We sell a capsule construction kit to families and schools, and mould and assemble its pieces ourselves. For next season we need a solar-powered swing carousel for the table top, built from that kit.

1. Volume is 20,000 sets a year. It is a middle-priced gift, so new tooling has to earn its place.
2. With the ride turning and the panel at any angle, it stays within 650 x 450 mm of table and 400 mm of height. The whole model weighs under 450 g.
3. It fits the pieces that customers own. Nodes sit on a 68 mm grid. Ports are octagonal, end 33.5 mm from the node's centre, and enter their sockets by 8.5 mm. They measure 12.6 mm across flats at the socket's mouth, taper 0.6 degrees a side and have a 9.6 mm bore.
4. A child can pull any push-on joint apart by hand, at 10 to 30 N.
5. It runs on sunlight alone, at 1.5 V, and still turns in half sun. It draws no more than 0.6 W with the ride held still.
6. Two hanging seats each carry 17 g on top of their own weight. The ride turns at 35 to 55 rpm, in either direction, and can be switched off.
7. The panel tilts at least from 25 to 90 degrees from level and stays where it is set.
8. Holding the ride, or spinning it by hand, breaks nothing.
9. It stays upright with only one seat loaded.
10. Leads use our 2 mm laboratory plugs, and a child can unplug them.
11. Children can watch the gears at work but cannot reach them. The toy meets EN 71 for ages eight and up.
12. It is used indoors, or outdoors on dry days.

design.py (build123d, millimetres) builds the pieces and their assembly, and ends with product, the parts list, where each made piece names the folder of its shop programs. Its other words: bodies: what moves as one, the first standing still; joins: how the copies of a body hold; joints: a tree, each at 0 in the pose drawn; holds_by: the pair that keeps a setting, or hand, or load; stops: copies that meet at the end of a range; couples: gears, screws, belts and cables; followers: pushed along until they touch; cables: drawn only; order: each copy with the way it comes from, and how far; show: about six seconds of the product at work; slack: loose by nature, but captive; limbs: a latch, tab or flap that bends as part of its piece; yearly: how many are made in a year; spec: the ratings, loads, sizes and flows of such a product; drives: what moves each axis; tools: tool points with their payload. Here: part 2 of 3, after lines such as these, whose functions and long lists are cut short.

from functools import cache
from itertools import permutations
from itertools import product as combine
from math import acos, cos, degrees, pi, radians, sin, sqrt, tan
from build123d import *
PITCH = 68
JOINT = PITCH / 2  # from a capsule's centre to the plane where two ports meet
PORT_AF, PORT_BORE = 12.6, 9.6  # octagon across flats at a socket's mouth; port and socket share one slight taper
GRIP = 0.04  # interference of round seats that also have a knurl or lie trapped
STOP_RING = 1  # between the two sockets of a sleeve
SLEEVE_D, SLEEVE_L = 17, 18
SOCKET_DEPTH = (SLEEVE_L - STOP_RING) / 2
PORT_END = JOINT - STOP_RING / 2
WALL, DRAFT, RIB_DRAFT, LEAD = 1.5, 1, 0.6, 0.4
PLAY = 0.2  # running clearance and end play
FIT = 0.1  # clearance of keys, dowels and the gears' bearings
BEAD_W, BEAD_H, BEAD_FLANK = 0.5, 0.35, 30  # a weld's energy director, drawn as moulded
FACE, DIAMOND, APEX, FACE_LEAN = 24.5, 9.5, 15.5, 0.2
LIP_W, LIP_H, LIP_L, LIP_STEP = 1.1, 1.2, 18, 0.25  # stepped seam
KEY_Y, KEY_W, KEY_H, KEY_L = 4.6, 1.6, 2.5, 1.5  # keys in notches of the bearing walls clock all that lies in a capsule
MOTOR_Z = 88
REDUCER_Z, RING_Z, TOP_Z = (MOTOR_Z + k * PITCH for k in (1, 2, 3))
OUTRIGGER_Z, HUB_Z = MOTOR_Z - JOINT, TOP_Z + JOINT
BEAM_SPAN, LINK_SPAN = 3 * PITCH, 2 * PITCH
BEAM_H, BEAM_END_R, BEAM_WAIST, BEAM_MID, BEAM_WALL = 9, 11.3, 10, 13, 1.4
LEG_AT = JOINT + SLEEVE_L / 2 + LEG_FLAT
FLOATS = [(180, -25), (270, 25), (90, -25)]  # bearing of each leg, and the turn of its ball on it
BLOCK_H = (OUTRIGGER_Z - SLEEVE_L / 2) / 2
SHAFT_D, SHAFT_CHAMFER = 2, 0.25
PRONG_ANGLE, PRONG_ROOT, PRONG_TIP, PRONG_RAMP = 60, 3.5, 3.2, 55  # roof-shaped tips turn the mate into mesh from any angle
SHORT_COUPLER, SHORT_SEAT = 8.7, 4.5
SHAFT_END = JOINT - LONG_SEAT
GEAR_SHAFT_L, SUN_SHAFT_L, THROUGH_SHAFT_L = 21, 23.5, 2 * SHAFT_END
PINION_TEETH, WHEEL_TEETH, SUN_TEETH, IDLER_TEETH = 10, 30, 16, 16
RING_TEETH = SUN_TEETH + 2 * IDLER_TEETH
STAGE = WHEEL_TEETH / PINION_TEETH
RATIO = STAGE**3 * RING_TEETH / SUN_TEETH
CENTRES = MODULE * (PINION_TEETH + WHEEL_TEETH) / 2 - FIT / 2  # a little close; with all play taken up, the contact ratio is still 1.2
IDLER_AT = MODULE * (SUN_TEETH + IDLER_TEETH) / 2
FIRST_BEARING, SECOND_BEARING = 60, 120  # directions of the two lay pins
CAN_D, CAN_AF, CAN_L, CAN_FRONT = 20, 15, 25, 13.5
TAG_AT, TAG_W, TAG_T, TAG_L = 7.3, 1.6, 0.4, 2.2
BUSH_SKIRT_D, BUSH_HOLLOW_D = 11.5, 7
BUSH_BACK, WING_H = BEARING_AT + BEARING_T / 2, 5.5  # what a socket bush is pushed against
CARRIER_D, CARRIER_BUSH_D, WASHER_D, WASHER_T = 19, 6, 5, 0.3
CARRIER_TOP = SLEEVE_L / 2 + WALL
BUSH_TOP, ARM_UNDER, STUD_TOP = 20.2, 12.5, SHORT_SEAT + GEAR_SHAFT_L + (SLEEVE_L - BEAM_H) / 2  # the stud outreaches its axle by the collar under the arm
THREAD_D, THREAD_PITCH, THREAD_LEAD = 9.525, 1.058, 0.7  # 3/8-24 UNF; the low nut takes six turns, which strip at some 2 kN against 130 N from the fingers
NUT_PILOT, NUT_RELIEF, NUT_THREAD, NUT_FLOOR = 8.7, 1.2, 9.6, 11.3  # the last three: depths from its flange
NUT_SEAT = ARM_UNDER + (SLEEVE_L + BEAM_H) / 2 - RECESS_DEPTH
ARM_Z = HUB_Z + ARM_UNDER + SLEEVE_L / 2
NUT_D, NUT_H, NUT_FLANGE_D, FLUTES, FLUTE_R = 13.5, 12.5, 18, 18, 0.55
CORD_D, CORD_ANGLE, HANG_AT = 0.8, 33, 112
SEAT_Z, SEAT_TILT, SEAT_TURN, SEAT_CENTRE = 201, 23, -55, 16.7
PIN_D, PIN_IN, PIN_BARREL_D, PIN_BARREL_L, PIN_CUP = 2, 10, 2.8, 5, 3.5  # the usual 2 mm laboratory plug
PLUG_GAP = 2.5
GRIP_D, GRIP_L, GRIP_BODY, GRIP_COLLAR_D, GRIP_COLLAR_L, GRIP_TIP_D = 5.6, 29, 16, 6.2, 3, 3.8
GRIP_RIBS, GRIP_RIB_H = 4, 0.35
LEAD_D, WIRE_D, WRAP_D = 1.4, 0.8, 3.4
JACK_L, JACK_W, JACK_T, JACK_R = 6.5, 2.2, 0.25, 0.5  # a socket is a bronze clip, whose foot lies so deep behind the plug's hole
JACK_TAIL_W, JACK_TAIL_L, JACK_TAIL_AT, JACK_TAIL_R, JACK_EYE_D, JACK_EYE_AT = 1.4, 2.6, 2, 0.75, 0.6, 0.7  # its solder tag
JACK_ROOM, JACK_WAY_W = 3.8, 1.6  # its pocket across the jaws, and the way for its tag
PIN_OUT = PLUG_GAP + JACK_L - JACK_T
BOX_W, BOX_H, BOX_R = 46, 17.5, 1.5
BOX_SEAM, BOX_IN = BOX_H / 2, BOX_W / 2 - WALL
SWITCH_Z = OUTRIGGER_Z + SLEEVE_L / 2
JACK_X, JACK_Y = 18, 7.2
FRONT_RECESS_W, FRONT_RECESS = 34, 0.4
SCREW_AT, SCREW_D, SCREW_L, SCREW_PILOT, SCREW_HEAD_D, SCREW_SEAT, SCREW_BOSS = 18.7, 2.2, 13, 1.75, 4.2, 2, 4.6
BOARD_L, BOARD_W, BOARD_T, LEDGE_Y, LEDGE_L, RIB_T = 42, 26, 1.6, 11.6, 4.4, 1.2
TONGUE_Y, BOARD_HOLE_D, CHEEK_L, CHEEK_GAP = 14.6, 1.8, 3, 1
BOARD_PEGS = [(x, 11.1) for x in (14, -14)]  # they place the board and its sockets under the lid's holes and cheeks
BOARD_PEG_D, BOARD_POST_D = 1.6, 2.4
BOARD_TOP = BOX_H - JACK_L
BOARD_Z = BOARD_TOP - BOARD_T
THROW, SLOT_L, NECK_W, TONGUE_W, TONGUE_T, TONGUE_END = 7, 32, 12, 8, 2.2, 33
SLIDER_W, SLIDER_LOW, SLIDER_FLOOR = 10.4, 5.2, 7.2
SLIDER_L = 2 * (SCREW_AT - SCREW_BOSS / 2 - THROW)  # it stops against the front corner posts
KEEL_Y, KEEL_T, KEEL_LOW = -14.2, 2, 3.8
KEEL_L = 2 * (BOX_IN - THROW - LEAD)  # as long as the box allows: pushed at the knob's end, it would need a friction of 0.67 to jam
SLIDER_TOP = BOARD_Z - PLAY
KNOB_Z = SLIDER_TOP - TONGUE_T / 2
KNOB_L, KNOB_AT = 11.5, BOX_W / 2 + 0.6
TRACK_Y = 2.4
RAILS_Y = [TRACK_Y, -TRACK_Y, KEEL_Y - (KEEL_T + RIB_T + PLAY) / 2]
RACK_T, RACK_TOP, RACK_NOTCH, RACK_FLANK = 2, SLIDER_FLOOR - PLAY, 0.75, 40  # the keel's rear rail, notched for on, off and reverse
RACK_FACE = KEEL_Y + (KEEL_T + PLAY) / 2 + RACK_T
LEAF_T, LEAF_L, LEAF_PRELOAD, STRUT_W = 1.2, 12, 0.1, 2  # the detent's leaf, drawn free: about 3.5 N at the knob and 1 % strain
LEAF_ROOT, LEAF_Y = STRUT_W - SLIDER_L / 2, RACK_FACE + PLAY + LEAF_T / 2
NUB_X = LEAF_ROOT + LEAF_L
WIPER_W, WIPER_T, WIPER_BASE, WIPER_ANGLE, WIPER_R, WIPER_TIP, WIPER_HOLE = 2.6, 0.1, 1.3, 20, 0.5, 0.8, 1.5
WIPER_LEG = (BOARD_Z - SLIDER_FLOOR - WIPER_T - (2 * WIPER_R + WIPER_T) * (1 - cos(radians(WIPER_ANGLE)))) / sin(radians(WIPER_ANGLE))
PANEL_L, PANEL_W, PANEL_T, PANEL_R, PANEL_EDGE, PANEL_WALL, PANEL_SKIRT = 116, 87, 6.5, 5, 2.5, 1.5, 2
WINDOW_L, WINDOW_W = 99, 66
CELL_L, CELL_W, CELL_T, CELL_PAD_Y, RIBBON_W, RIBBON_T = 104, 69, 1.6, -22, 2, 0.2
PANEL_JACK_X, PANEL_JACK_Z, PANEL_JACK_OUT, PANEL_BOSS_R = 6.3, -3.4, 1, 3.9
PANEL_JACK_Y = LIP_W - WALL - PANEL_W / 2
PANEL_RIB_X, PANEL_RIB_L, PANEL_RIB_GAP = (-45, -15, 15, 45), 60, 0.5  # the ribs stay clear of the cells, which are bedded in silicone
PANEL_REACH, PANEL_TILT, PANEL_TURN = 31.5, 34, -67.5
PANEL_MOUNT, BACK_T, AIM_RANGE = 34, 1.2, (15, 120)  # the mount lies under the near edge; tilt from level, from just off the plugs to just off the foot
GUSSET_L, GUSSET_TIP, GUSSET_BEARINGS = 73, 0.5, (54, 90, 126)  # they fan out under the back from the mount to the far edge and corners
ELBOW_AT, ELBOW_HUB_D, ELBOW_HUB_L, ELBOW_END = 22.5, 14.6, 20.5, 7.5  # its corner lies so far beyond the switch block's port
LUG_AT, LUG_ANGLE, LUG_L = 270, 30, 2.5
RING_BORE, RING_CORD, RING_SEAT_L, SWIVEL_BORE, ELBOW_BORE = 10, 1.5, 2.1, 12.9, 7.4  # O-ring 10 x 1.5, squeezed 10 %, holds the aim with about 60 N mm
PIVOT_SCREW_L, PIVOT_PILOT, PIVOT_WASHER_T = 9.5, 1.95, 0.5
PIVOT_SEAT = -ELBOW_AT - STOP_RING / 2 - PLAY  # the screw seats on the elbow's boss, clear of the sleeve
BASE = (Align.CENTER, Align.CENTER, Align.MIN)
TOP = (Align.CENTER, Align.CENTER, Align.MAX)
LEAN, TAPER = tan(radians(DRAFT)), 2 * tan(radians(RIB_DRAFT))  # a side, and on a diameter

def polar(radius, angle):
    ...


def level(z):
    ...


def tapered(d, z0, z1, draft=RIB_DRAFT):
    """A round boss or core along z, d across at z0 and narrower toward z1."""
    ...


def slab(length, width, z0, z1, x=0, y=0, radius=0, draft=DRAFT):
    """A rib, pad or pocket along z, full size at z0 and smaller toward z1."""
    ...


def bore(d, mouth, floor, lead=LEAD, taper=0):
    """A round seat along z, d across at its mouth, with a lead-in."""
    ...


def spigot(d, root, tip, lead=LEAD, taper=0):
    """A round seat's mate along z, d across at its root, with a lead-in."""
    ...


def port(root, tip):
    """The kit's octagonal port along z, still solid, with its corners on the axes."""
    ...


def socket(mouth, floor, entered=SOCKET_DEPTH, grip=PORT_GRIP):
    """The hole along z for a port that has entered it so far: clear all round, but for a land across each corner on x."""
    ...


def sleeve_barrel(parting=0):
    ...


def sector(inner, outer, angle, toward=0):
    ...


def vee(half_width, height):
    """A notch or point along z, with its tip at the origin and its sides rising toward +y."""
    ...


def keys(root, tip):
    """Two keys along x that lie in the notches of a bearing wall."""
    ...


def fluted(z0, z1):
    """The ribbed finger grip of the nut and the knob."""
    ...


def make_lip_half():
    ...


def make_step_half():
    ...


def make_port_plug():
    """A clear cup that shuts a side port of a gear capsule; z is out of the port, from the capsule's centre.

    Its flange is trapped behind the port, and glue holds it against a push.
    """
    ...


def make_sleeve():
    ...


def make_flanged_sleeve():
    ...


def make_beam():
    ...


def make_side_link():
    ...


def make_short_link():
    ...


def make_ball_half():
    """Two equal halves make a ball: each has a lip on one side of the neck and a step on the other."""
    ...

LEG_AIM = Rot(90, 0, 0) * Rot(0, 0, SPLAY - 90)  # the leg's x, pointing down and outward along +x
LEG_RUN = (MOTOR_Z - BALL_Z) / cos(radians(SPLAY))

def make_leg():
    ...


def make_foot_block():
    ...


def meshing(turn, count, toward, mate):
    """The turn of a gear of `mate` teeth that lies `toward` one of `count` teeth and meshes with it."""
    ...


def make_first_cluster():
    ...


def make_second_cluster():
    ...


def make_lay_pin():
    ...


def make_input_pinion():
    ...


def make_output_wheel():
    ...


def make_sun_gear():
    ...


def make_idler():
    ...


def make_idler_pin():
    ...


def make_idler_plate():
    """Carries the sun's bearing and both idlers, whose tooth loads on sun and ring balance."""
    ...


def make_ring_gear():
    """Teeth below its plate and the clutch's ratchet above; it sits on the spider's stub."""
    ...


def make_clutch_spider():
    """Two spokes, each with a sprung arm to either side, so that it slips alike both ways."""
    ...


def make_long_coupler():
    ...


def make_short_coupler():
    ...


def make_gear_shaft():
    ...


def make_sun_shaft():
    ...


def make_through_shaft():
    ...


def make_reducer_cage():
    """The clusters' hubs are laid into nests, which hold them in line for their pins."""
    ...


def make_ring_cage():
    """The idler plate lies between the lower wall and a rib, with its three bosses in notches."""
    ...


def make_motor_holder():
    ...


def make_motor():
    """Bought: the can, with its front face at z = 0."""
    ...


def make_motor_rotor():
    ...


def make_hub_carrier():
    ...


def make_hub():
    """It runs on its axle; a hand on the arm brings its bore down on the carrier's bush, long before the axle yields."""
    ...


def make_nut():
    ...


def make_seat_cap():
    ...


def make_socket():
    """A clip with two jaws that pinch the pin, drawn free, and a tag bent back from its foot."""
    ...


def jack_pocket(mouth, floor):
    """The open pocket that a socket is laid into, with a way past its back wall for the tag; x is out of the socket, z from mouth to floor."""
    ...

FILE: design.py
def make_socket_bush():
    """Two of these halves shut a wired socket into a port of the motor capsule; x is out of the port, z up from the seam.

    The skirt's shoulder takes a plug's pull and its end the push. Against a twist, the keys lie in the bearing wall, or the slot on the holder's wing.
    """
    inner, back = FACE - WALL - PLAY - PORT_END, BUSH_BACK + FIT - PORT_END
    with BuildPart() as skirt:
        Cylinder(BUSH_SKIRT_D / 2, PITCH, rotation=(0, 90, 0))
        add(slab(inner - back, 2 * BUSH_SKIRT_D, 0, BUSH_SKIRT_D, x=(inner + back) / 2), mode=Mode.INTERSECT)
    with BuildPart() as bush:
        Cylinder((PORT_BORE - FIT) / 2, PITCH, rotation=(0, 90, 0))
        add(slab(WALL - inner, 2 * PORT_BORE, 0, PORT_BORE, x=(inner - WALL) / 2), mode=Mode.INTERSECT)
        add(skirt.part)
        add(keys(back + LEAD, back - KEY_L))
        with BuildPart(mode=Mode.SUBTRACT):
            Cylinder(BUSH_HOLLOW_D / 2, PITCH, rotation=(0, 90, 0))
            add(slab(FACE, PORT_BORE, 0, PORT_BORE, x=-JACK_L - JACK_TAIL_L - FACE / 2), mode=Mode.INTERSECT)
        add(jack_pocket(0, JACK_ROOM / 2), mode=Mode.SUBTRACT)
        add(Plane.YZ * bore(PIN_D + PLAY, 0, -2 * WALL), mode=Mode.SUBTRACT)
        add(slab(2 * KEY_L, RIB_T + PLAY, BUSH_SKIRT_D / 2, 0, x=back, draft=RIB_DRAFT), mode=Mode.SUBTRACT)
    return bush.part


def make_plug_pin():
    with BuildPart() as pin:
        add(spigot(PIN_D, PIN_IN, -PIN_OUT))
        with Locations((0, 0, PIN_IN)):
            Cylinder(PIN_BARREL_D / 2, PIN_BARREL_L, align=TOP)
            Hole(LEAD_D / 2, PIN_CUP)  # the lead is soldered in here
    return pin.part


def make_plug_grip():
    tail = GRIP_BODY + GRIP_COLLAR_L
    step, nose = (GRIP_L - tail) / GRIP_RIBS, (GRIP_D - TAPER * GRIP_BODY / 2) / 2
    outline = [(0, 0), (nose - PLAY, 0), (nose, PLAY), (nose + TAPER * GRIP_BODY / 2, GRIP_BODY - 1), (GRIP_COLLAR_D / 2, GRIP_BODY), (GRIP_COLLAR_D / 2, tail - 1)]
    for k in range(GRIP_RIBS):
        r = (GRIP_D - 2 * GRIP_RIB_H + (GRIP_TIP_D - GRIP_D + 2 * GRIP_RIB_H) * k / (GRIP_RIBS - 1)) / 2
        z = tail + k * step
        outline += [(r, z + 0.1 * step), (r, z + 0.35 * step), (r + GRIP_RIB_H, z + 0.55 * step), (r + GRIP_RIB_H, z + 0.85 * step)]
    with BuildPart() as grip:
        with BuildSketch(Plane.XZ):
            Polygon(*outline, (GRIP_TIP_D / 2, GRIP_L), (0, GRIP_L), align=None)
        revolve(axis=Axis.Z)
        add(make_plug_pin(), mode=Mode.SUBTRACT)
        with Locations((0, 0, PIN_IN - PIN_CUP)):  # the lead, which it is moulded round
            Cylinder(LEAD_D / 2, GRIP_L, align=BASE, mode=Mode.SUBTRACT)
    return grip.part


# ---------------------------------------------------------------- switch block: z from its underside

CORNERS = [(x * SCREW_AT, y * SCREW_AT) for x in (1, -1) for y in (1, -1)]
SWITCH_JACKS = [(x * JACK_X, y * JACK_Y) for x in (-1, 1) for y in (1, -1)]


def switch_half(end):
    """What base and lid share: the tray from the seam to `end`, half ports, corner posts, ledges and the slot."""
    way = 1 if end > BOX_SEAM else -1
    floor, ledge = end - way * WALL, BOARD_TOP if way > 0 else BOARD_Z
    post = BOX_W / 2 - SCREW_AT + SCREW_BOSS / 2
    with BuildPart() as ports:
        for side in (1, -1):
            with Locations(Plane((0, 0, BOX_SEAM), x_dir=(0, 1, 0), z_dir=(side, 0, 0))):
                add(port(BOX_IN + WALL / 2, PORT_END + LEAN))
        add(slab(2 * PORT_END, BOX_W, BOX_SEAM, end), mode=Mode.INTERSECT)
    with BuildPart() as room:
        add(slab(2 * BOX_IN, 2 * BOX_IN, BOX_SEAM, floor))
        for x, y in CORNERS:
            add(slab(2 * post, 2 * post, floor, BOX_SEAM, x / SCREW_AT * BOX_W / 2, y / SCREW_AT * BOX_W / 2, SCREW_BOSS / 2, RIB_DRAFT), mode=Mode.SUBTRACT)
    with BuildPart() as half:
        add(slab(BOX_W, BOX_W, BOX_SEAM, end, radius=BOX_R))
        fillet(half.edges().group_by(Axis.Z)[-1 if way > 0 else 0], 0.8)
        add(slab(FRONT_RECESS_W, 2 * FRONT_RECESS + PLAY, end, BOX_SEAM, y=-BOX_W / 2), mode=Mode.SUBTRACT)
        add(ports.part)
        add(room.part, mode=Mode.SUBTRACT)
        for side in (1, -1):
            with BuildSketch(level(BOX_SEAM)):
                Polygon(*[(side * x, y) for x, y in ((BOX_W / 2 - PLAY, 0), (PITCH, 0), (PITCH, PORT_BORE / 2), (BOX_W / 2 + PLAY, PORT_BORE / 2))], align=None)
            revolve(axis=Axis((0, 0, BOX_SEAM), (1, 0, 0)), mode=Mode.SUBTRACT)
            for y in (LEDGE_Y, -LEDGE_Y):
                add(slab(LEDGE_L, RIB_T, floor, ledge, side * (BOX_IN - LEDGE_L / 2), y, draft=RIB_DRAFT))
        with Locations((0, -BOX_W / 2, KNOB_Z)):
            Box(SLOT_L, 3 * WALL, TONGUE_T + 2 * PLAY, mode=Mode.SUBTRACT)
    return half.part


def make_switch_base():
    with BuildPart() as base:
        add(switch_half(0))
        for side in (1, -1):  # tongues that locate the lid
            add(slab(2 * LIP_W, 2 * LIP_W, BOX_SEAM + LIP_W, WALL / 2, side * LEDGE_Y, BOX_IN - LIP_W - GRIP, draft=-RIB_DRAFT))
            add(slab(2 * LIP_W, 2 * LIP_W, BOX_SEAM + LIP_W, WALL / 2, side * (BOX_IN - LIP_W - GRIP), TONGUE_Y, draft=-RIB_DRAFT))
        with Locations(*BOARD_PEGS):
            add(tapered(BOARD_POST_D, WALL, BOARD_Z - PLAY))
            add(spigot(BOARD_PEG_D, BOARD_Z - PLAY, BOARD_TOP + WALL))
        add(port(0, -SOCKET_DEPTH))
        add(tapered(PORT_BORE, -SOCKET_DEPTH, 0), mode=Mode.SUBTRACT)
        for y in RAILS_Y:
            add(slab(BOX_W - WALL, RIB_T, WALL, SLIDER_LOW, y=y, draft=RIB_DRAFT))
        add(slab(BOX_W - WALL, RACK_T, WALL, RACK_TOP, y=RACK_FACE - RACK_T / 2, draft=RIB_DRAFT))
        with BuildSketch(level(KEEL_LOW - PLAY)):
            with Locations((NUB_X, RACK_FACE - RACK_NOTCH)), GridLocations(THROW, 0, 3, 1):
                add(vee(RACK_T / tan(radians(RACK_FLANK)) / 2, RACK_T / 2))
        extrude(amount=RACK_TOP - KEEL_LOW + PLAY, taper=-RIB_DRAFT, mode=Mode.SUBTRACT)
        with Locations(*CORNERS):
            add(tapered(SCREW_HEAD_D + 2 * RIB_T, WALL / 2, SCREW_SEAT + WALL))
            add(tapered(SCREW_HEAD_D + 2 * PLAY, 0, SCREW_SEAT), mode=Mode.SUBTRACT)
            add(tapered(SCREW_D + 2 * PLAY, SCREW_SEAT, BOX_SEAM), mode=Mode.SUBTRACT)
    return base.part


def make_switch_lid():
    with BuildPart() as lid:
        add(switch_half(BOX_H))
        with Locations(*CORNERS):
            add(bore(SCREW_PILOT, BOX_SEAM, BOX_H - WALL, PLAY, TAPER), mode=Mode.SUBTRACT)
        with Locations(*SWITCH_JACKS):
            add(bore(PIN_D + PLAY, BOX_H, BOX_H - WALL), mode=Mode.SUBTRACT)
            with GridLocations(0, JACK_W + PLAY + RIB_T, 1, 2):  # cheeks that keep the pin between the jaws
                add(slab(CHEEK_L, RIB_T, BOX_H - WALL, BOARD_TOP + CHEEK_GAP, draft=RIB_DRAFT))
    return lid.part


def make_slider():
    front = 3 * PLAY - BOX_IN
    nub_h = LEAF_PRELOAD + RACK_NOTCH + PLAY + LEAF_T / 2
    nub_w = nub_h / tan(radians(RACK_FLANK))
    with BuildPart() as slider:
        add(slab(SLIDER_L, SLIDER_W, SLIDER_TOP, SLIDER_LOW, radius=0.8))
        with GridLocations(SLIDER_L - STRUT_W - PLAY, 0, 2, 1):  # struts that bridge the notched rail
            add(slab(STRUT_W, -SLIDER_W / 2 - KEEL_Y + 1, SLIDER_TOP, SLIDER_FLOOR, y=(KEEL_Y - SLIDER_W / 2 + 1) / 2))
        add(slab(SLIDER_L, KEEL_Y - front, SLIDER_TOP, SLIDER_LOW, y=(KEEL_Y + front) / 2, draft=RIB_DRAFT))
        add(slab(KEEL_L, KEEL_T, SLIDER_TOP, KEEL_LOW, y=KEEL_Y, draft=RIB_DRAFT))
        add(slab(STRUT_W, 3 * LEAF_T, SLIDER_TOP, KEEL_LOW, LEAF_ROOT - (STRUT_W - PLAY) / 2, LEAF_Y + LEAF_T, draft=RIB_DRAFT))
        add(slab(LEAF_L + nub_w + 2 * LEAD, LEAF_T, SLIDER_TOP, KEEL_LOW, LEAF_ROOT + (LEAF_L + nub_w) / 2 - LEAD, LEAF_Y, draft=RIB_DRAFT))
        with BuildSketch(level(SLIDER_TOP)), Locations((NUB_X, LEAF_Y - nub_h)):
            add(vee(nub_w, nub_h))
        extrude(amount=KEEL_LOW - SLIDER_TOP, taper=RIB_DRAFT)
        with Locations(Location((0, 0, KNOB_Z), (90, 0, 0))):
            add(slab(NECK_W, TONGUE_T, -front - PLAY, KNOB_AT, draft=0))
            add(slab(TONGUE_W, TONGUE_T, KNOB_AT, TONGUE_END, draft=RIB_DRAFT))
        chamfer(slider.edges().group_by(Axis.Y)[0].filter_by(Axis.Z), LEAD)
        near, far = front + WALL, KEEL_Y - KEEL_T / 2
        add(slab(SLIDER_L - 2 * WALL, far - near, SLIDER_TOP, SLIDER_FLOOR, y=(near + far) / 2), mode=Mode.SUBTRACT)
        for y in (TRACK_Y, -TRACK_Y):
            add(slab(2 * SLIDER_L, WIPER_W + 2 * PLAY, SLIDER_TOP, SLIDER_FLOOR, y=y), mode=Mode.SUBTRACT)
            add(Pos(0, y) * spigot(WIPER_HOLE - PLAY, SLIDER_FLOOR, SLIDER_TOP - LEAD, PLAY))
    return slider.part


def make_knob():
    depth = TONGUE_END + PLAY - KNOB_AT
    with BuildPart() as knob:
        add(fluted(0, KNOB_L))
        add(tapered(NUT_D - 2 * WALL - PLAY, 0, depth), mode=Mode.SUBTRACT)
        with BuildPart(mode=Mode.PRIVATE) as web:
            add(slab(NUT_D, TONGUE_T + 2 * RIB_T, depth, 0, draft=RIB_DRAFT))
            add(tapered(NUT_D - WALL - PLAY, 0, depth), mode=Mode.INTERSECT)
        add(web.part)
        add(slab(TONGUE_W - 2 * GRIP, TONGUE_T - 2 * GRIP, 0, depth, draft=RIB_DRAFT), mode=Mode.SUBTRACT)
    return knob.part


def make_wiper():
    """A leaf with two fingers that press up against the board."""
    mid_r = WIPER_R + WIPER_T / 2
    with BuildPart() as wiper:
        with BuildLine(Plane.XZ) as path:
            base = Line((0, WIPER_T / 2), (WIPER_BASE, WIPER_T / 2))
            knee = JernArc(base @ 1, base % 1, mid_r, WIPER_ANGLE)
            leg = PolarLine(knee @ 1, WIPER_LEG, WIPER_ANGLE)
            crest = JernArc(leg @ 1, leg % 1, mid_r, -2 * WIPER_ANGLE)
            PolarLine(crest @ 1, WIPER_TIP, -WIPER_ANGLE)
        with BuildSketch(Plane.YZ):
            Rectangle(WIPER_W, WIPER_T, align=(Align.CENTER, Align.MIN))
        sweep(path=path.line)
        mirror(about=Plane.YZ)
        Hole(WIPER_HOLE / 2)
    return wiper.part


def make_switch_board():
    with BuildPart() as board:
        with BuildSketch():
            Rectangle(BOARD_L, BOARD_W)
            with GridLocations(2 * JACK_X, 2 * (JACK_Y + JACK_TAIL_AT), 2, 2):
                Circle(BOARD_HOLE_D / 2, mode=Mode.SUBTRACT)
            with Locations(*BOARD_PEGS):
                Circle((BOARD_PEG_D + PLAY) / 2, mode=Mode.SUBTRACT)
        extrude(amount=BOARD_T)
    return board.part


def tapping_screw(length):
    """TAPPING 2.2."""
    with BuildPart() as screw:
        with BuildSketch(Plane.XZ):
            Polygon((0, -length), (0.2, -length), (SCREW_D / 2, 1.76 - length), (SCREW_D / 2, 0), (SCREW_HEAD_D / 2, 0), (SCREW_HEAD_D / 2, 1.06), (1.4, 1.83), (0, 1.83), align=None)
        revolve(axis=Axis.Z)
    return screw.part


# ---------------------------------------------------------------- solar panel and its mount


def make_swivel_sleeve():
    """An octagon socket below, a round one above, and a notch in the rim that limits the elbow's turn."""
    with BuildPart() as sleeve:
        add(sleeve_barrel())
        add(Rot(0, 0, 90) * socket(-SLEEVE_L / 2, -STOP_RING / 2), mode=Mode.SUBTRACT)
        add(bore(SWIVEL_BORE, SLEEVE_L / 2, STOP_RING / 2, taper=TAPER), mode=Mode.SUBTRACT)
        Hole(SCREW_BOSS / 2 + PLAY / 2)
        notch = sector(PORT_BORE / 2, SLEEVE_D, AIM_RANGE[1] - AIM_RANGE[0] + LUG_ANGLE, LUG_AT - 90 + sum(AIM_RANGE) / 2)
        extrude(Pos(0, 0, SLEEVE_L / 2) * notch, amount=-LUG_L, mode=Mode.SUBTRACT)
    return sleeve.part


def make_elbow():
    """x is the axis that it turns about, y points to the panel."""
    top, tip = PANEL_REACH - PANEL_T, STOP_RING / 2 - ELBOW_AT
    web = -PORT_BORE / 2 - WALL
    with BuildPart() as elbow:
        with Locations(Rot(0, 90, 0)):
            add(tapered(SWIVEL_BORE - PLAY + TAPER * (ELBOW_AT - SLEEVE_L / 2), 0, tip + RING_SEAT_L))
            add(spigot(RING_BORE + GRIP, tip + RING_SEAT_L, tip, PLAY))
            with Locations((0, 0, ELBOW_END)):
                Cylinder(ELBOW_HUB_D / 2, ELBOW_HUB_L, align=TOP)
        fillet(elbow.edges().group_by(Axis.X)[-1], 2.5)
        lug = sector(PORT_BORE / 2, SLEEVE_D / 2, LUG_ANGLE, LUG_AT)
        extrude(Rot(0, 90, 0) * Pos(0, 0, SLEEVE_L / 2 - LUG_L + PLAY - ELBOW_AT) * lug, amount=2 * LUG_L)
        with Locations(Rot(-90, 0, 0)):
            add(port(0, top))
            add(bore(PORT_BORE, top, -PORT_BORE / 2, PLAY, TAPER), mode=Mode.SUBTRACT)
        with Locations(Rot(0, 90, 0)):
            add(tapered(ELBOW_BORE, tip, web), mode=Mode.SUBTRACT)
            add(tapered(SCREW_BOSS, web, PIVOT_SEAT))
            add(bore(PIVOT_PILOT, PIVOT_SEAT, PIVOT_SEAT + PIVOT_SCREW_L + 1, PLAY, TAPER), mode=Mode.SUBTRACT)
    return elbow.part


PANEL_JACKS = [Location((x * PANEL_JACK_X, PANEL_JACK_Y, PANEL_JACK_Z), (90, 0, 90 * x)) for x in (-1, 1)]
BACK_TOP = BACK_T - PANEL_T


def make_panel_frame():
    boss_l = JACK_L + 1
    with BuildPart() as room:
        add(slab(PANEL_L - 2 * PANEL_SKIRT, PANEL_W - 2 * PANEL_SKIRT, BACK_TOP, -PANEL_WALL, radius=PANEL_R - PANEL_SKIRT))
        fillet(room.edges().group_by(Axis.Z)[-1], PANEL_EDGE - PANEL_WALL)
    boss_y = (boss_l - PANEL_W) / 2 - PANEL_JACK_OUT
    with BuildPart() as boss:  # swells out of the near edge round each socket
        with Locations((0, boss_y, PANEL_JACK_Z)):
            Cylinder(PANEL_BOSS_R, boss_l + 1, rotation=(90, 0, 0))
            Box(2 * PANEL_BOSS_R, boss_l + 1, PANEL_T, align=TOP)
        add(slab(2 * PANEL_BOSS_R - PLAY, boss_l, -PANEL_T, PANEL_T, y=boss_y), mode=Mode.INTERSECT)
    with BuildPart() as swell:  # blends the two bosses into one lip
        add(slab(2 * PANEL_JACK_X, boss_l, -PANEL_T, -PANEL_WALL / 2, y=boss_y + PLAY))
        fillet(swell.edges().group_by(Axis.Z)[-1].filter_by(Axis.X), PANEL_WALL)
    with BuildPart() as frame:
        add(slab(PANEL_L, PANEL_W, -PANEL_T, 0, radius=PANEL_R))
        fillet(frame.edges().group_by(Axis.Z)[-1], PANEL_EDGE)
        with GridLocations(2 * PANEL_JACK_X, 0, 2, 1):
            add(boss.part)
        add(swell.part)
        add(room.part, mode=Mode.SUBTRACT)
        with Locations((0, PANEL_JACK_Y)), GridLocations(2 * PANEL_JACK_X, 0, 2, 1):  # the sockets are laid in ready wired, and the back shuts them in
            add(slab(JACK_W + 2 * RIB_T + PLAY, JACK_L + RIB_T - LEAD, -PANEL_WALL, BACK_TOP, y=(JACK_L + RIB_T + LEAD) / 2 + FIT))
            add(Rot(0, 0, -90) * jack_pocket(BACK_TOP, -PANEL_WALL), mode=Mode.SUBTRACT)
        add(slab(PANEL_L - 2 * LIP_W, PANEL_W - 2 * LIP_W, -PANEL_T, BACK_TOP, radius=PANEL_R - LIP_W, draft=0), mode=Mode.SUBTRACT)
        add(slab(WINDOW_L + 1, WINDOW_W + 1, 0, -PANEL_WALL, draft=18), mode=Mode.SUBTRACT)
        with BuildSketch(level(-PANEL_WALL)):  # corners that place the laminate
            Rectangle(CELL_L + 2 * (PLAY + RIB_T), CELL_W + 2 * (PLAY + RIB_T))
            Rectangle(CELL_L + 2 * PLAY, CELL_W + 2 * PLAY, mode=Mode.SUBTRACT)
            Rectangle(CELL_L / 2, PANEL_W, mode=Mode.SUBTRACT)
        extrude(amount=-CELL_T)
        with Locations(*PANEL_JACKS):
            add(bore(PIN_D + PLAY, PANEL_JACK_Y + PANEL_W / 2 + PANEL_JACK_OUT, -2 * WALL), mode=Mode.SUBTRACT)
    return frame.part


def make_panel_back():
    inset, mouth = 2 * LIP_W + PLAY, -PANEL_T - SOCKET_DEPTH
    seam = inset / 2 + PANEL_SKIRT
    with BuildPart() as gusset:
        with BuildSketch(Plane.XZ):
            Polygon((0, -PANEL_T), (0, mouth), (SLEEVE_D / 2 + WALL, mouth), (GUSSET_L, -PANEL_T - GUSSET_TIP), (GUSSET_L, -PANEL_T), align=None)
        extrude(amount=RIB_T, both=True)
        add(slab(GUSSET_L, RIB_T, -PANEL_T, mouth, x=GUSSET_L / 2, draft=RIB_DRAFT), mode=Mode.INTERSECT)
    with BuildPart() as back:
        add(slab(PANEL_L - inset, PANEL_W - inset, -PANEL_T, BACK_TOP, radius=PANEL_R - inset / 2, draft=0))
        with BuildSketch(level(BACK_TOP)):  # the energy director, under the middle of the frame's land and clear of the sockets
            for grow, mode in ((BEAD_W, Mode.ADD), (-BEAD_W, Mode.SUBTRACT)):
                RectangleRounded(PANEL_L - seam + grow, PANEL_W - seam + grow, PANEL_R - (seam - grow) / 2, mode=mode)
            with Locations((0, -PANEL_W / 2)), GridLocations(2 * PANEL_JACK_X, 0, 2, 1):
                Rectangle(JACK_W + 2 * PLAY, 2 * seam, mode=Mode.SUBTRACT)
        extrude(amount=BEAD_H, taper=BEAD_FLANK)
        for x in PANEL_RIB_X:
            add(slab(1, PANEL_RIB_L, BACK_TOP, -PANEL_WALL - CELL_T - PANEL_RIB_GAP, x=x))
        with Locations((0, -PANEL_MOUNT)):
            add(tapered(SLEEVE_D, -PANEL_T, mouth))
            for a in GUSSET_BEARINGS:
                add(Rot(0, 0, a) * gusset.part)
            add(Rot(0, 0, 22.5) * socket(mouth, -PANEL_T), mode=Mode.SUBTRACT)  # flats square to the panel's edges
    return back.part


def make_solar_cells():
    """Bought: cell strips in series on a laminate, with two solder pads underneath."""
    with BuildPart() as cells:
        Box(CELL_L, CELL_W, CELL_T, align=TOP)
        Box(RIBBON_W, CELL_W, RIBBON_T, align=TOP, mode=Mode.SUBTRACT)
        with Locations((0, CELL_PAD_Y, -CELL_T)), GridLocations(2 * PANEL_JACK_X, 0, 2, 1):
            Box(3, 3, 1.2, align=TOP)
    return cells.part


def make_cell_ribbon():
    with BuildPart() as ribbon:
        Box(RIBBON_W, CELL_W, RIBBON_T, align=TOP)
    return ribbon.part


def make_friction_ring():
    with BuildPart() as ring:
        Torus((RING_BORE + RING_CORD) / 2, RING_CORD / 2)
    return ring.part


def washer(outer, inner, thickness):
    with BuildPart() as ring:
        Cylinder(outer / 2, thickness, align=BASE)
        Hole(inner / 2)
    return ring.part


# ---------------------------------------------------------------- places

CAPSULES = (MOTOR_Z, REDUCER_Z, RING_Z, TOP_Z)
JOINTS = [z + JOINT for z in CAPSULES]
FLIP = Rot(180, 0, 0)
FIRST_AT, SECOND_AT = (*polar(CENTRES, FIRST_BEARING), REDUCER_Z), (*polar(CENTRES, SECOND_BEARING), REDUCER_Z)
INPUT_TURN, SUN_TURN = 90, 90
FIRST_TURN = meshing(INPUT_TURN, PINION_TEETH, FIRST_BEARING, WHEEL_TEETH)
SECOND_TURN = meshing(FIRST_TURN, PINION_TEETH, 180, WHEEL_TEETH)
OUTPUT_TURN = meshing(SECOND_TURN, PINION_TEETH, SECOND_BEARING + 180, WHEEL_TEETH)
IDLERS_AT = [(x, 0, RING_Z) for x in (IDLER_AT, -IDLER_AT)]
IDLER_TURN = meshing(SUN_TURN, SUN_TEETH, 0, IDLER_TEETH)
RING = Location((0, 0, RING_Z), (0, 0, IDLER_TURN * IDLER_TEETH / RING_TEETH))
SWITCH = Pos(BEAM_SPAN, 0, SWITCH_Z)
AIM_AT = (BEAM_SPAN + JOINT + ELBOW_AT, 0, SWITCH_Z + BOX_SEAM)
PIVOT = Pos(AIM_AT) * Location((PIVOT_SEAT, 0, 0), (0, -90, 0))
PANEL = Pos(AIM_AT) * Rot(PANEL_TILT, 0, 0) * Pos(0, 0, PANEL_REACH) * Rot(0, 0, PANEL_TURN) * Pos(0, PANEL_MOUNT, 0)
SEATS = [Rot(0, 0, a) * Pos(-HANG_AT, 0, SEAT_Z) * Rot(0, 0, SEAT_TURN) * Rot(90 + SEAT_TILT, 0, 0) * Pos(0, 0, -SEAT_CENTRE) for a in (0, 180)]
LEGS = [Rot(0, 0, a) * Pos(LEG_AT, 0, MOTOR_Z) * LEG_AIM for a, _ in FLOATS]
BALLS = [leg * Pos(LEG_RUN, 0, 0) * Rot(0, 180, 0) * Rot(90 + turn, 0, 0) for leg, (_, turn) in zip(LEGS, FLOATS)]
BUSHES = [Pos(0, 0, MOTOR_Z) * Location(Plane((0, 0, 0), x_dir=out, z_dir=(0, 1, 0))) * Pos(PORT_END, 0, 0) for out in ((1, 0, 0), (0, 0, -1))]
JACKS = [*[bush * Rot(0, 90, 0) for bush in BUSHES], *[SWITCH * Location((x, y, BOX_H), (0, 0, 180 * (y < 0))) for x, y in SWITCH_JACKS], *[PANEL * jack for jack in PANEL_JACKS]]
PLUGS = [jack * Pos(0, 0, PLUG_GAP) for jack in JACKS]


def facing(at, way):
    """A place with the piece's x up the tower and its z toward `way`."""
    return Location(Plane(at, x_dir=(0, 0, 1), z_dir=way))


def rear(z):
    return facing((0, 0, z), (0, 1, 0))


def front(z):
    return facing((0, 0, z), (0, -1, 0))


def under(z):
    """The place of the coupler that reaches a joint from below, flank to flank with its mate."""
    return Location((0, 0, z), (180, 0, PRONG_ANGLE))


if __name__ == "__main__":
    step_half, lip_half, port_plug, sleeve, beam_piece = make_step_half(), make_lip_half(), make_port_plug(), make_sleeve(), make_beam()
    side_link, short_link, ball_half, leg, foot_block = make_side_link(), make_short_link(), make_ball_half(), make_leg(), make_foot_block()
    long_coupler, short_coupler, gear_shaft, lay_pin = make_long_coupler(), make_short_coupler(), make_gear_shaft(), make_lay_pin()
    motor_holder, reducer_cage, ring_cage, seat_cap = make_motor_holder(), make_reducer_cage(), make_ring_cage(), make_seat_cap()
    jack, socket_bush, plug_pin, plug_grip, wiper, screw = make_socket(), make_socket_bush(), make_plug_pin(), make_plug_grip(), make_wiper(), tapping_screw(SCREW_L)
    idler, idler_pin = make_idler(), make_idler_pin()
    assembly = Compound(children=[
        *[place * step_half for place in (*map(rear, CAPSULES), SEATS[0])],  # Step half
        *[place * lip_half for place in (*map(front, CAPSULES), SEATS[1])],  # Lip half
        *[Pos(0, 0, z) * sleeve for z in JOINTS],  # Sleeve
        facing((-JOINT, 0, MOTOR_Z), (-1, 0, 0)) * make_flanged_sleeve(),  # Flanged sleeve-1
        *[facing((0, 0, z), (way, 0, 0)) * port_plug for z in (REDUCER_Z, RING_Z) for way in (-1, 1)],  # Port plug
        *[facing((0, way * JOINT, REDUCER_Z), (0, way, 0)) * side_link for way in (-1, 1)],  # Side link
        *[facing((way * FACE, 0, RING_Z + JOINT), (way, 0, 0)) * short_link for way in (-1, 1)],  # Short link
        Pos(BEAM_SPAN / 2, 0, OUTRIGGER_Z) * beam_piece,  # Outrigger-1
        *[Location((BEAM_SPAN, 0, k * BLOCK_H), (0, 0, 45)) * foot_block for k in (0, 1)],  # Foot block
        *[place * leg for place in LEGS],  # Leg
        *[place * turn * ball_half for place in BALLS for turn in (Rot(0, 0, 0), FLIP)],  # Ball half
        *[side(MOTOR_Z) * motor_holder for side in (rear, front)],  # Motor holder
        Pos(0, 0, MOTOR_Z + CAN_FRONT) * make_motor(),  # Motor-1
        Pos(0, 0, MOTOR_Z + CAN_FRONT) * make_motor_rotor(),  # Motor rotor-1
        under(JOINTS[0]) * short_coupler,  # Motor coupler-1
        Pos(0, 0, JOINTS[0]) * long_coupler,  # Input coupler-1
        *[place * long_coupler for z in JOINTS[1:3] for place in (under(z), Pos(0, 0, z))],  # Coupler
        under(HUB_Z) * long_coupler,  # Coupler-5
        Pos(0, 0, HUB_Z) * short_coupler,  # Hub coupler-1
        *[side(REDUCER_Z) * reducer_cage for side in (rear, front)],  # Reducer cage
        Pos(0, 0, REDUCER_Z - SHAFT_END) * gear_shaft,  # Gear shaft-1
        *[Pos(0, 0, z + SHAFT_END - GEAR_SHAFT_L) * gear_shaft for z in (REDUCER_Z, RING_Z)],  # Gear shaft
        Pos(0, 0, HUB_Z + SHORT_SEAT) * gear_shaft,  # Gear shaft-4
        Location((0, 0, REDUCER_Z), (0, 0, INPUT_TURN)) * make_input_pinion(),  # Input pinion-1
        Location(FIRST_AT, (0, 0, FIRST_TURN)) * make_first_cluster(),  # First cluster-1
        Location(SECOND_AT, (0, 0, SECOND_TURN)) * make_second_cluster(),  # Second cluster-1

        Location((0, 0, REDUCER_Z), (0, 0, OUTPUT_TURN)) * make_output_wheel(),  # Output wheel-1
        *[Pos(at) * lay_pin for at in (FIRST_AT, SECOND_AT)],  # Lay pin
        *[side(RING_Z) * ring_cage for side in (rear, front)],  # Ring cage
        Pos(0, 0, RING_Z - SHAFT_END) * make_sun_shaft(),  # Sun shaft-1
        Location((0, 0, RING_Z), (0, 0, SUN_TURN)) * make_sun_gear(),  # Sun gear-1
        Pos(0, 0, RING_Z) * make_idler_plate(),  # Idler plate-1
        *[Location(at, (0, 0, IDLER_TURN)) * idler for at in IDLERS_AT],  # Idler
        *[Pos(at) * idler_pin for at in IDLERS_AT],  # Idler pin
        RING * make_ring_gear(),  # Ring gear-1
        RING * make_clutch_spider(),  # Clutch spider-1
        Pos(0, 0, TOP_Z - SHAFT_END) * make_through_shaft(),  # Through shaft-1
        Pos(0, 0, HUB_Z) * make_hub_carrier(),  # Hub carrier-1
        Pos(0, 0, HUB_Z + BUSH_TOP) * washer(WASHER_D, SHAFT_D + PLAY, WASHER_T),  # Thrust washer-1
        Pos(0, 0, HUB_Z) * make_hub(),  # Hub-1
        Pos(0, 0, ARM_Z) * beam_piece,  # Crossarm-1
        Pos(0, 0, HUB_Z + NUT_SEAT) * make_nut(),  # Nut-1
        *[place * Pos(0, 0, PORT_END - SOCKET_DEPTH) * seat_cap for place in SEATS],  # Seat cap
        SWITCH * make_switch_base(),  # Switch base-1
        SWITCH * make_switch_lid(),  # Switch lid-1
        SWITCH * Pos(0, 0, BOARD_Z) * make_switch_board(),  # Switch board-1
        SWITCH * make_slider(),  # Slider-1
        *[SWITCH * Pos(0, y, SLIDER_FLOOR) * wiper for y in (TRACK_Y, -TRACK_Y)],  # Wiper
        SWITCH * Location((0, -KNOB_AT, KNOB_Z), (90, 0, 0)) * make_knob(),  # Knob-1
        *[SWITCH * Pos(x, y, SCREW_SEAT) * FLIP * screw for x, y in CORNERS],  # Screw
        facing((BEAM_SPAN + JOINT, 0, AIM_AT[2]), (1, 0, 0)) * make_swivel_sleeve(),  # Swivel sleeve-1
        Location(AIM_AT, (90 + PANEL_TILT, 0, 0)) * make_elbow(),  # Elbow-1
        PIVOT * Pos(0, 0, -PLAY - STOP_RING - RING_SEAT_L / 2) * make_friction_ring(),  # Friction ring-1
        PIVOT * washer(6, 2.7, PIVOT_WASHER_T),  # Pivot washer-1
        PIVOT * Pos(0, 0, PIVOT_WASHER_T) * tapping_screw(PIVOT_SCREW_L),  # Pivot screw-1
        PANEL * make_panel_frame(),  # Panel frame-1
        PANEL * make_panel_back(),  # Panel back-1
        PANEL * Pos(0, 0, -PANEL_WALL) * make_solar_cells(),  # Solar cells-1
        PANEL * Pos(0, 0, -PANEL_WALL) * make_cell_ribbon(),  # Cell ribbon-1
        *[place * turn * socket_bush for place in BUSHES for turn in (Rot(0, 0, 0), FLIP)],  # Socket bush
        *[place * jack for place in JACKS],  # Socket
        *[place * plug_pin for place in PLUGS],  # Plug pin
        *[place * plug_grip for place in PLUGS],  # Plug grip
    ])


# ---------------------------------------------------------------- the product

CLEAR, LIME, GREEN, BLACK, GREY = "clear", "#8bd230 plastic", "#12872f plastic", "#1a191b plastic", "#3b3b3e plastic"
CREAM, NICKEL, RED, BLUE = "#ead9a6 plastic", "nickel steel", "#c4202a plastic", "#27408f plastic"
ACETAL, SHAFT_STEEL = "acetal (POM)", "cold-heading steel C10C"
MOTOR = "solar DC motor, 130 frame, 0.5-3 V, wound for 3600 rpm unloaded, 0.4 mN m and 0.18 A stalled at 1.5 V, long knurled shaft"
CELLS = "solar laminate 104 x 69, three silicon cell strips, 1.5 V 0.6 A"
MOTOR_RPM, MOTOR_RATED, MOTOR_STALL, EFFICIENCY = 3600, 0.00013, 0.0004, 0.62  # unloaded speed, which the ride comes close to; N m at the motor
UP, DOWN, EAST, WEST, NORTH, SOUTH = [0, 0, 1], [0, 0, -1], [1, 0, 0], [-1, 0, 0], [0, 1, 0], [0, -1, 0]


def made(folder, material, finish, **more):
    return {"folder": folder, "material": material, "finish": finish, **more}


def copies(name, *numbers):
    return [f"{name}-{n}" for n in numbers]


def point(place, x=0, y=0, z=0):
    return [round(v, 3) for v in (place * Pos(x, y, z)).position]


def way(place, x=0, y=0, z=0):
    return [round(v, 5) for v in (place * Pos(x, y, z)).position - place.position]


def put(names, direction=None, travel=40):
    step = {"put": [names] if isinstance(names, str) else names}
    return {**step, "from": direction, "travel": travel} if direction else step


def group(name, *steps):
    return {"group": name, "steps": list(steps)}


def shaft_group(name, rod, upper, lower):
    """A shaft with a gear or coupler pressed on each end."""
    return group(name, put(rod), put(upper, UP, 15), put(lower, DOWN, 15))


def hinge(name, at):
    return {"name": name, "type": "hinge", "on": "frame", "moves": name, "at": list(at), "axis": UP}


def run(points):
    """A cable's points as (body, place) or (body, place, direction); where none is given it follows its neighbours."""
    through = []
    for k, (body, at, *given) in enumerate(points):
        before, after = Vector(points[max(k - 1, 0)][1]), Vector(points[min(k + 1, len(points) - 1)][1])
        ahead = Vector(given[0]) if given else sum((v.normalized() for v in (Vector(at) - before, after - Vector(at)) if v.length), Vector())
        through.append([body, list(at), [round(v, 4) for v in ahead.normalized()]])
    return through


def lead(finish, start, loop, end, end_body="frame"):
    """A lead from the cup of one plug's pin, through its free loop, into the cup of another."""
    depths = (PIN_IN - PIN_CUP + PLAY, GRIP_L + 0.5)
    out = [("frame", point(PLUGS[start], z=z), way(PLUGS[start], z=1)) for z in depths]
    back = [(end_body, point(PLUGS[end], z=z), way(PLUGS[end], z=-1)) for z in depths[::-1]]
    return {"d": LEAD_D, "finish": finish, "through": run([*out, *[("frame", p) for p in loop], *back])}


MOTOR_WRAP = [(113, 11, 120), (81, 17, 106), (58, 21, 87), (52, 23, 70)]
PANEL_WRAP = [(135, 16, 108), (129, 19, 94), (128, 20, 81), (133, 19, 54), (141, 10, 37), (159, -14, 21)]


def wrapped(wrap, side):
    """One of the two leads that lie side by side in a wrap."""
    return [[round(v, 2) for v in Vector(p) + Vector(5, 8, -3).normalized() * side * LEAD_D / 2] for p in wrap]


def wire(finish, body, place, points):
    return {"d": WIRE_D, "finish": finish, "through": run([(body, point(place, *p)) for p in points])}


def cord(k):
    """A loop round the arm's end boss; both ends pass the seat's upper half port, lie beside the cap's plug and are knotted behind it."""
    arm, seat = Rot(0, 0, 180 * (1 - k)) * Pos(BEAM_SPAN / 2, 0, ARM_Z), SEATS[k]
    boss, rim, lying = (SLEEVE_D + CORD_D) / 2 + 0.1, BEAM_END_R + CORD_D, BEAM_H / 2 + CORD_D
    wedge = (PORT_BORE - CORD_D) / 2 - 0.05
    strands = []
    for side in (1, -1):
        x, y = polar(wedge, 90 + 9 * side)
        strands.append([
            (f"seat {k + 1}", point(seat, x, y, PORT_END + CORD_D), way(seat, z=-1)),
            (f"seat {k + 1}", point(seat, x, y - 0.2, FACE - 0.5), way(seat, z=-1)),
            (f"seat {k + 1}", point(seat, x, y + 4, FACE - 6.5)),
            (f"seat {k + 1}", point(seat, x, FACE - 2, 4.6)),
            (f"seat {k + 1}", point(seat, x, PORT_END + 1, 2.8)),
            ("arm", point(arm, *polar(rim, side * CORD_ANGLE), -BEAM_H / 2), UP),
            ("arm", point(arm, *polar(rim, side * (CORD_ANGLE + 4)), BEAM_H / 2 - 1.5)),
            ("arm", point(arm, *polar(rim - 1.3, side * (CORD_ANGLE + 19)), lying + 0.2)),
            ("arm", point(arm, *polar(boss, side * 90), lying)),
            ("arm", point(arm, *polar(boss, side * 135), lying)),
        ])
    back = [(body, at, *[[-v for v in d] for d in given]) for body, at, *given in strands[1][::-1]]
    return {"d": CORD_D, "finish": "white polyester", "through": run([*strands[0], ("arm", point(arm, -boss, 0, lying)), *back])}


def halves(k):
    return [f"Step half-{k}", f"Lip half-{k}"]


TAG_END = CAN_FRONT - CAN_L - TAG_L
EYE_AT = PORT_END - JACK_L - JACK_TAIL_L + JACK_EYE_AT
PUSHED = [  # pushed on and pulled off by hand; over a split port one socket grips both halves together
    *[[f"Sleeve-{k}", half] for k in (1, 2, 3) for half in halves(k) + halves(k + 1)],
    *[["Sleeve-4", other] for other in (*halves(4), "Hub carrier-1")],
    *[["Flanged sleeve-1", other] for other in (*halves(1), "Leg-1")],
    *[[f"Side link-{n}", f"{half}-{k}"] for n, half in ((1, "Lip half"), (2, "Step half")) for k in (1, 3)],
    *[[f"Short link-{n}", half] for n in (1, 2) for half in halves(3) + halves(4)],
    *[["Outrigger-1", other] for other in (*halves(1), "Foot block-2", "Switch base-1")],
    ["Foot block-1", "Foot block-2"], ["Leg-2", "Side link-1"], ["Leg-3", "Side link-2"], ["Crossarm-1", "Hub-1"],
    ["Seat cap-1", "Step half-5"], ["Seat cap-2", "Lip half-5"],
    ["Swivel sleeve-1", "Switch base-1"], ["Swivel sleeve-1", "Switch lid-1"], ["Elbow-1", "Panel back-1"],
]
KNURLED = [
    ["Motor rotor-1", "Motor coupler-1"], ["Gear shaft-1", "Input coupler-1"], ["Gear shaft-1", "Input pinion-1"],
    ["Gear shaft-2", "Output wheel-1"], ["Gear shaft-2", "Coupler-1"], ["Sun shaft-1", "Coupler-2"], ["Sun shaft-1", "Sun gear-1"],
    ["Gear shaft-3", "Clutch spider-1"], ["Gear shaft-3", "Coupler-3"], ["Through shaft-1", "Coupler-4"], ["Through shaft-1", "Coupler-5"],
    ["Gear shaft-4", "Hub coupler-1"], ["Gear shaft-4", "Hub-1"],
    ["Idler pin-1", "Idler plate-1"], ["Idler pin-2", "Idler plate-1"],
]

product = {
    "name": "Solar swing carousel from a capsule construction kit",
    "yearly": 20000,
    "pieces": {
        "Step half": made("step_half", "PC", CLEAR),
        "Lip half": made("lip_half", "PC", CLEAR),
        "Sleeve": made("sleeve", "PC", CLEAR),
        "Flanged sleeve": made("flanged_sleeve", "PC", CLEAR),
        "Port plug": made("port_plug", "PC", CLEAR),
        "Side link": made("side_link", "ABS", LIME),
        "Short link": made("short_link", "ABS", BLACK),
        "Outrigger": made("beam", "ABS", LIME),
        "Crossarm": made("beam", "ABS", LIME),
        "Foot block": made("foot_block", "ABS", GREEN),
        "Leg": made("leg", "ABS", GREEN),
        "Ball half": made("ball_half", "ABS", GREEN),
        "Motor holder": made("motor_holder", "ABS", GREY),
        "Motor": {"bought": MOTOR, "finish": NICKEL, "material": "steel", "grams": 15},
        "Motor rotor": {"bought": MOTOR, "finish": NICKEL, "material": "steel", "grams": 1},
        "Motor coupler": made("short_coupler", ACETAL, BLACK),
        "Hub coupler": made("short_coupler", ACETAL, CREAM),
        "Input coupler": made("long_coupler", ACETAL, BLACK),
        "Coupler": made("long_coupler", ACETAL, CREAM),
        "Reducer cage": made("reducer_cage", "PC", CLEAR),
        "Ring cage": made("ring_cage", "PC", CLEAR),
        "Gear shaft": made("gear_shaft", SHAFT_STEEL, NICKEL),
        "Sun shaft": made("sun_shaft", SHAFT_STEEL, NICKEL),
        "Through shaft": made("through_shaft", SHAFT_STEEL, NICKEL),
        "Lay pin": made("lay_pin", SHAFT_STEEL, NICKEL),
        "Idler pin": made("idler_pin", SHAFT_STEEL, NICKEL),
        "Input pinion": made("input_pinion", ACETAL, CREAM),
        "First cluster": made("first_cluster", "PA6", CREAM),
        "Second cluster": made("second_cluster", ACETAL, CREAM),
        "Output wheel": made("output_wheel", "PA6", CREAM),
        "Sun gear": made("sun_gear", ACETAL, CREAM),
        "Idler": made("idler", "PA6", CREAM),
        "Idler plate": made("idler_plate", ACETAL, CREAM),
        "Ring gear": made("ring_gear", "PC", CLEAR),
        "Clutch spider": made("clutch_spider", ACETAL, CREAM, flexible=True),
        "Hub carrier": made("hub_carrier", "PC", CLEAR),
        "Thrust washer": {"bought": "NYLON M2"},
        "Hub": made("hub", ACETAL, BLACK, threads=[{"male": True, "d": THREAD_D, "pitch": THREAD_PITCH, "from": [0, 0, NUT_SEAT + NUT_RELIEF], "to": [0, 0, STUD_TOP]}]),
        "Nut": made("nut", "ABS", BLACK, threads=[{"male": False, "d": THREAD_D, "pitch": THREAD_PITCH, "from": [0, 0, NUT_RELIEF], "to": [0, 0, NUT_THREAD]}]),
        "Seat cap": made("seat_cap", "ABS", GREY),
        "Switch base": made("switch_base", "ABS", GREY),
        "Switch lid": made("switch_lid", "ABS", GREY),
        "Switch board": made("switch_board", "FR4", "green"),
        "Slider": made("slider", ACETAL, BLACK),
        "Wiper": made("wiper", "phosphor bronze", "phosphor bronze", flexible=True),
        "Knob": made("knob", "ABS", BLACK),
        "Screw": {"bought": "TAPPING 2.2x13"},
        "Friction ring": {"bought": "ORING 10x1.5", "material": "rubber EPDM"},
        "Pivot washer": {"bought": "ISO7089 M2.5"},
        "Pivot screw": {"bought": "TAPPING 2.2x9.5"},
        "Swivel sleeve": made("swivel_sleeve", "ABS", BLACK),
        "Elbow": made("elbow", "PC", CLEAR),
        "Panel frame": made("panel_frame", "ABS", GREEN),
        "Panel back": made("panel_back", "ABS", GREEN),
        "Solar cells": {"bought": CELLS, "finish": "#1c1a1e plastic", "material": "epoxy laminate", "grams": 17},
        "Cell ribbon": {"bought": CELLS, "finish": "tin", "material": "copper", "grams": 0.2},
        "Socket bush": made("socket_bush", "ABS", BLACK),
        "Socket": made("socket", "phosphor bronze", "tin", flexible=True),
        "Plug pin": made("plug_pin", "brass C260", "nickel"),
        "Plug grip": made("plug_grip", "PVC", BLACK),
    },
    "bodies": {
        "frame": ["Outrigger-1"],
        "motor": ["Motor rotor-1", "Motor coupler-1", "Input coupler-1", "Gear shaft-1", "Input pinion-1"],
        "first cluster": ["First cluster-1"],
        "second cluster": ["Second cluster-1"],
        "middle shaft": ["Output wheel-1", "Gear shaft-2", *copies("Coupler", 1, 2), "Sun shaft-1", "Sun gear-1"],
        "idler 1": ["Idler-1"],
        "idler 2": ["Idler-2"],
        "arm": ["Crossarm-1", "Hub-1", "Nut-1", "Hub coupler-1", *copies("Gear shaft", 3, 4), *copies("Coupler", 3, 4, 5), "Through shaft-1", "Clutch spider-1", "Ring gear-1"],
        "seat 1": ["Step half-5", "Seat cap-1"],
        "seat 2": ["Lip half-5", "Seat cap-2"],
        "switch": ["Slider-1", "Knob-1", *copies("Wiper", 1, 2)],
        "panel": ["Elbow-1", "Friction ring-1", "Pivot washer-1", "Pivot screw-1", "Panel frame-1", "Panel back-1", "Solar cells-1", "Cell ribbon-1", *[f"{name}-{k}" for name in ("Socket", "Plug pin", "Plug grip") for k in (7, 8)]],
    },
    "joins": [
        *[[*pair, "press"] for pair in PUSHED + KNURLED],
        *[[*halves(k), "weld"] for k in (1, 2, 3, 4)],  # ultrasonic, like all the welds
        *[[f"Port plug-{2 * k - n}", half, "glue"] for k in (2, 3) for n in (3, 2) for half in halves(k)],
        ["Panel back-1", "Panel frame-1", "weld"],
        *[[*copies("Ball half", 2 * k - 1, 2 * k), "weld"] for k in (1, 2, 3)],
        *[[f"Leg-{k}", f"Ball half-{2 * k - n}", "glue"] for k in (1, 2, 3) for n in (0, 1)],
        ["Knob-1", "Slider-1", "press"],
        ["Clutch spider-1", "Ring gear-1", "clamp"],
        *[[f"Socket-{k}", f"Plug pin-{k}", "clamp"] for k in range(1, 9)],
        ["Solar cells-1", "Panel frame-1", "glue"],
        ["Cell ribbon-1", "Solar cells-1", "glue"],  # soldered to the cells and cast into the bought laminate
        *[[f"Socket-{k}", "Switch board-1", "solder"] for k in (3, 4, 5, 6)],
        *[[f"Plug grip-{k}", f"Plug pin-{k}", "overmould"] for k in range(1, 9)],
    ],
    "joints": [
        hinge("arm", (0, 0, HUB_Z + CARRIER_TOP)),
        *[hinge(f"idler {k}", at) for k, at in enumerate(IDLERS_AT, 1)],
        hinge("middle shaft", (0, 0, JOINTS[1])),
        hinge("second cluster", SECOND_AT),
        hinge("first cluster", FIRST_AT),
        hinge("motor", (0, 0, MOTOR_Z)),
        *[{"name": f"swing {k}", "type": "ball", "on": "arm", "moves": f"seat {k}", "at": [x, 0, ARM_Z - BEAM_H / 2], "axis": UP, "slack": True} for k, x in ((1, -HANG_AT), (2, HANG_AT))],
        {"name": "switch", "type": "slide", "on": "frame", "moves": "switch", "at": point(SWITCH, z=KNOB_Z), "axis": EAST, "range": [-THROW, THROW], "holds_by": ["Slider-1", "Switch base-1"]},
        {"name": "panel", "type": "hinge", "on": "frame", "moves": "panel", "at": [BEAM_SPAN + JOINT + SLEEVE_L / 4, 0, AIM_AT[2]], "axis": EAST, "range": [end - PANEL_TILT for end in AIM_RANGE], "holds_by": ["Friction ring-1", "Swivel sleeve-1"]},
    ],
    "limbs": [{"name": "detent", "of": "Slider-1", "box": [[LEAF_ROOT + LEAD, RACK_FACE - RACK_T + LEAD, KEEL_LOW - PLAY], [-LEAF_ROOT - LEAD, LEAF_Y + LEAF_T, SLIDER_TOP + PLAY]], "at": point(SWITCH, LEAF_ROOT, LEAF_Y, KNOB_Z), "axis": UP, "range": [0, 5]}],
    "followers": [{"joint": "detent", "between": ["detent", "Switch base-1"], "toward": -1}],
    "stops": [
        *[{"joint": "switch", "at": end, "between": ["Slider-1", "Switch base-1"]} for end in (-THROW, THROW)],
        *[{"joint": "panel", "at": end - PANEL_TILT, "between": ["Elbow-1", "Swivel sleeve-1"]} for end in AIM_RANGE],
    ],
    "couples": [
        *[{"follows": f"idler {k}", "drive": "arm", "ratio": RING_TEETH / IDLER_TEETH, "between": [f"Idler-{k}", "Ring gear-1"]} for k in (1, 2)],
        {"follows": "middle shaft", "drive": "idler 1", "ratio": -IDLER_TEETH / SUN_TEETH, "between": ["Sun gear-1", "Idler-1"]},
        {"follows": "second cluster", "drive": "middle shaft", "ratio": -STAGE, "between": ["Second cluster-1", "Output wheel-1"]},
        {"follows": "first cluster", "drive": "second cluster", "ratio": -STAGE, "between": ["First cluster-1", "Second cluster-1"]},
        {"follows": "motor", "drive": "first cluster", "ratio": -STAGE, "between": ["Input pinion-1", "First cluster-1"]},
    ],
    "drives": [{"joint": "arm", "by": ["Motor-1", "Motor rotor-1"], "rated": MOTOR_RATED * RATIO * EFFICIENCY, "peak": MOTOR_STALL * RATIO * EFFICIENCY, "speed": 6 * MOTOR_RPM / RATIO, "brake": False}],
    # The rated load of each cord, counted on top of the seat that hangs there
    "tools": [{"on": "Crossarm-1", "at": [x, 0, ARM_Z], "payload_kg": 0.017} for x in (-HANG_AT, HANG_AT)],
    # One rail: the solar cells, 1.5 V and 0.6 A at most, wired to sockets 7 (plus) and 8 (minus) in the panel's edge.
    # The panel lead takes it to sockets 6 and 5 of the switch board. The two wipers pass it to sockets 4 and 3,
    # straight or crossed; in the middle they open both poles, which is the stop. The motor lead runs from there to
    # sockets 1 and 2 in the motor capsule's ports, and two wires to the motor's tags: 0.07 A at rated torque, 0.18 A stalled.
    # The cells limit a short circuit to their own 0.6 A, so there is no fuse. There is no brake, encoder or sensor,
    # and no wire crosses the arm's joint. The panel lead crosses the swivel as a free loop, held by its moulded grips.
    "cables": [
        lead(RED, 3, [(178, -6, 122), (163, -3, 128), (143, 2, 129), *wrapped(MOTOR_WRAP, -1), (55, 22, 55), (65, 18, 55), (73, 11, 67), (75, 4, 80)], 0),
        lead(BLUE, 2, [(180, 7, 122), (164, 6, 128), (143, 5, 129), *wrapped(MOTOR_WRAP, 1), (57, 22, 40), (43, 14, 16), (20, 7, 11), (6, 2, 14)], 1),
        lead(RED, 5, [(216, -6, 120), (199, -3, 123), (172, 0, 122), (150, 10, 117), *wrapped(PANEL_WRAP, -1), (179, -30, 21), (200, -42, 30), (208, -47, 51), (205, -44, 73), (206, -34, 86)], 6, "panel"),
        lead(BLUE, 4, [(215, 7, 124), (197, 9, 130), (167, 12, 127), (148, 14, 119), *wrapped(PANEL_WRAP, 1), (179, -30, 18), (202, -44, 27), (210, -50, 50), (207, -49, 68), (209, -43, 80)], 7, "panel"),
        wire(RED, "frame", Pos(0, 0, MOTOR_Z), [(TAG_AT + 0.4, 0, TAG_END), (11, 0, -15), (14, 0, -11), (14.5, 0, -5.5), (18, 0, -2.4), (21, 0, -JACK_TAIL_AT), (EYE_AT, 0, -JACK_TAIL_AT)]),
        wire(BLUE, "frame", Pos(0, 0, MOTOR_Z), [(-TAG_AT + 0.4, 0, TAG_END), (-3.2, 0, -14.3), (-0.6, 0, -15.6), (0, 0, -18), (-1.6, 0, -22), (-JACK_TAIL_AT, 0, -EYE_AT)]),
        *[wire(finish, "panel", PANEL * Pos(side * PANEL_JACK_X, 0, 0), [(-side * JACK_TAIL_AT, PANEL_JACK_Y + PORT_END - EYE_AT, -3.7), (-side * JACK_TAIL_AT, -31, -4), (0, CELL_PAD_Y - 1.5, -4)]) for finish, side in ((RED, -1), (BLUE, 1))],
        *[{"d": WRAP_D, "finish": CLEAR, "through": run([("frame", p) for p in wrap])} for wrap in (MOTOR_WRAP, PANEL_WRAP)],
        cord(0),
        cord(1),
    ],
    "order": [
        # Each grip is moulded over its pin and lead, not slid on
        *[group(f"plug {k}", put(f"Plug pin-{k}"), put(f"Plug grip-{k}", way(PLUGS[k - 1], z=1), 15)) for k in range(1, 9)],
        group("motor", put(["Motor-1", "Motor rotor-1"]), put("Motor coupler-1", UP, 10)),
        # The sockets are soldered to their wires before they are laid into the bushes or the panel
        group("motor capsule", put("Step half-1"), put("Motor holder-1", SOUTH), put(copies("Socket bush", 1, 3), SOUTH), put("@motor", SOUTH), put(copies("Socket", 1, 2), SOUTH), put(copies("Socket bush", 2, 4), SOUTH), put("Motor holder-2", SOUTH), put("Lip half-1", SOUTH)),
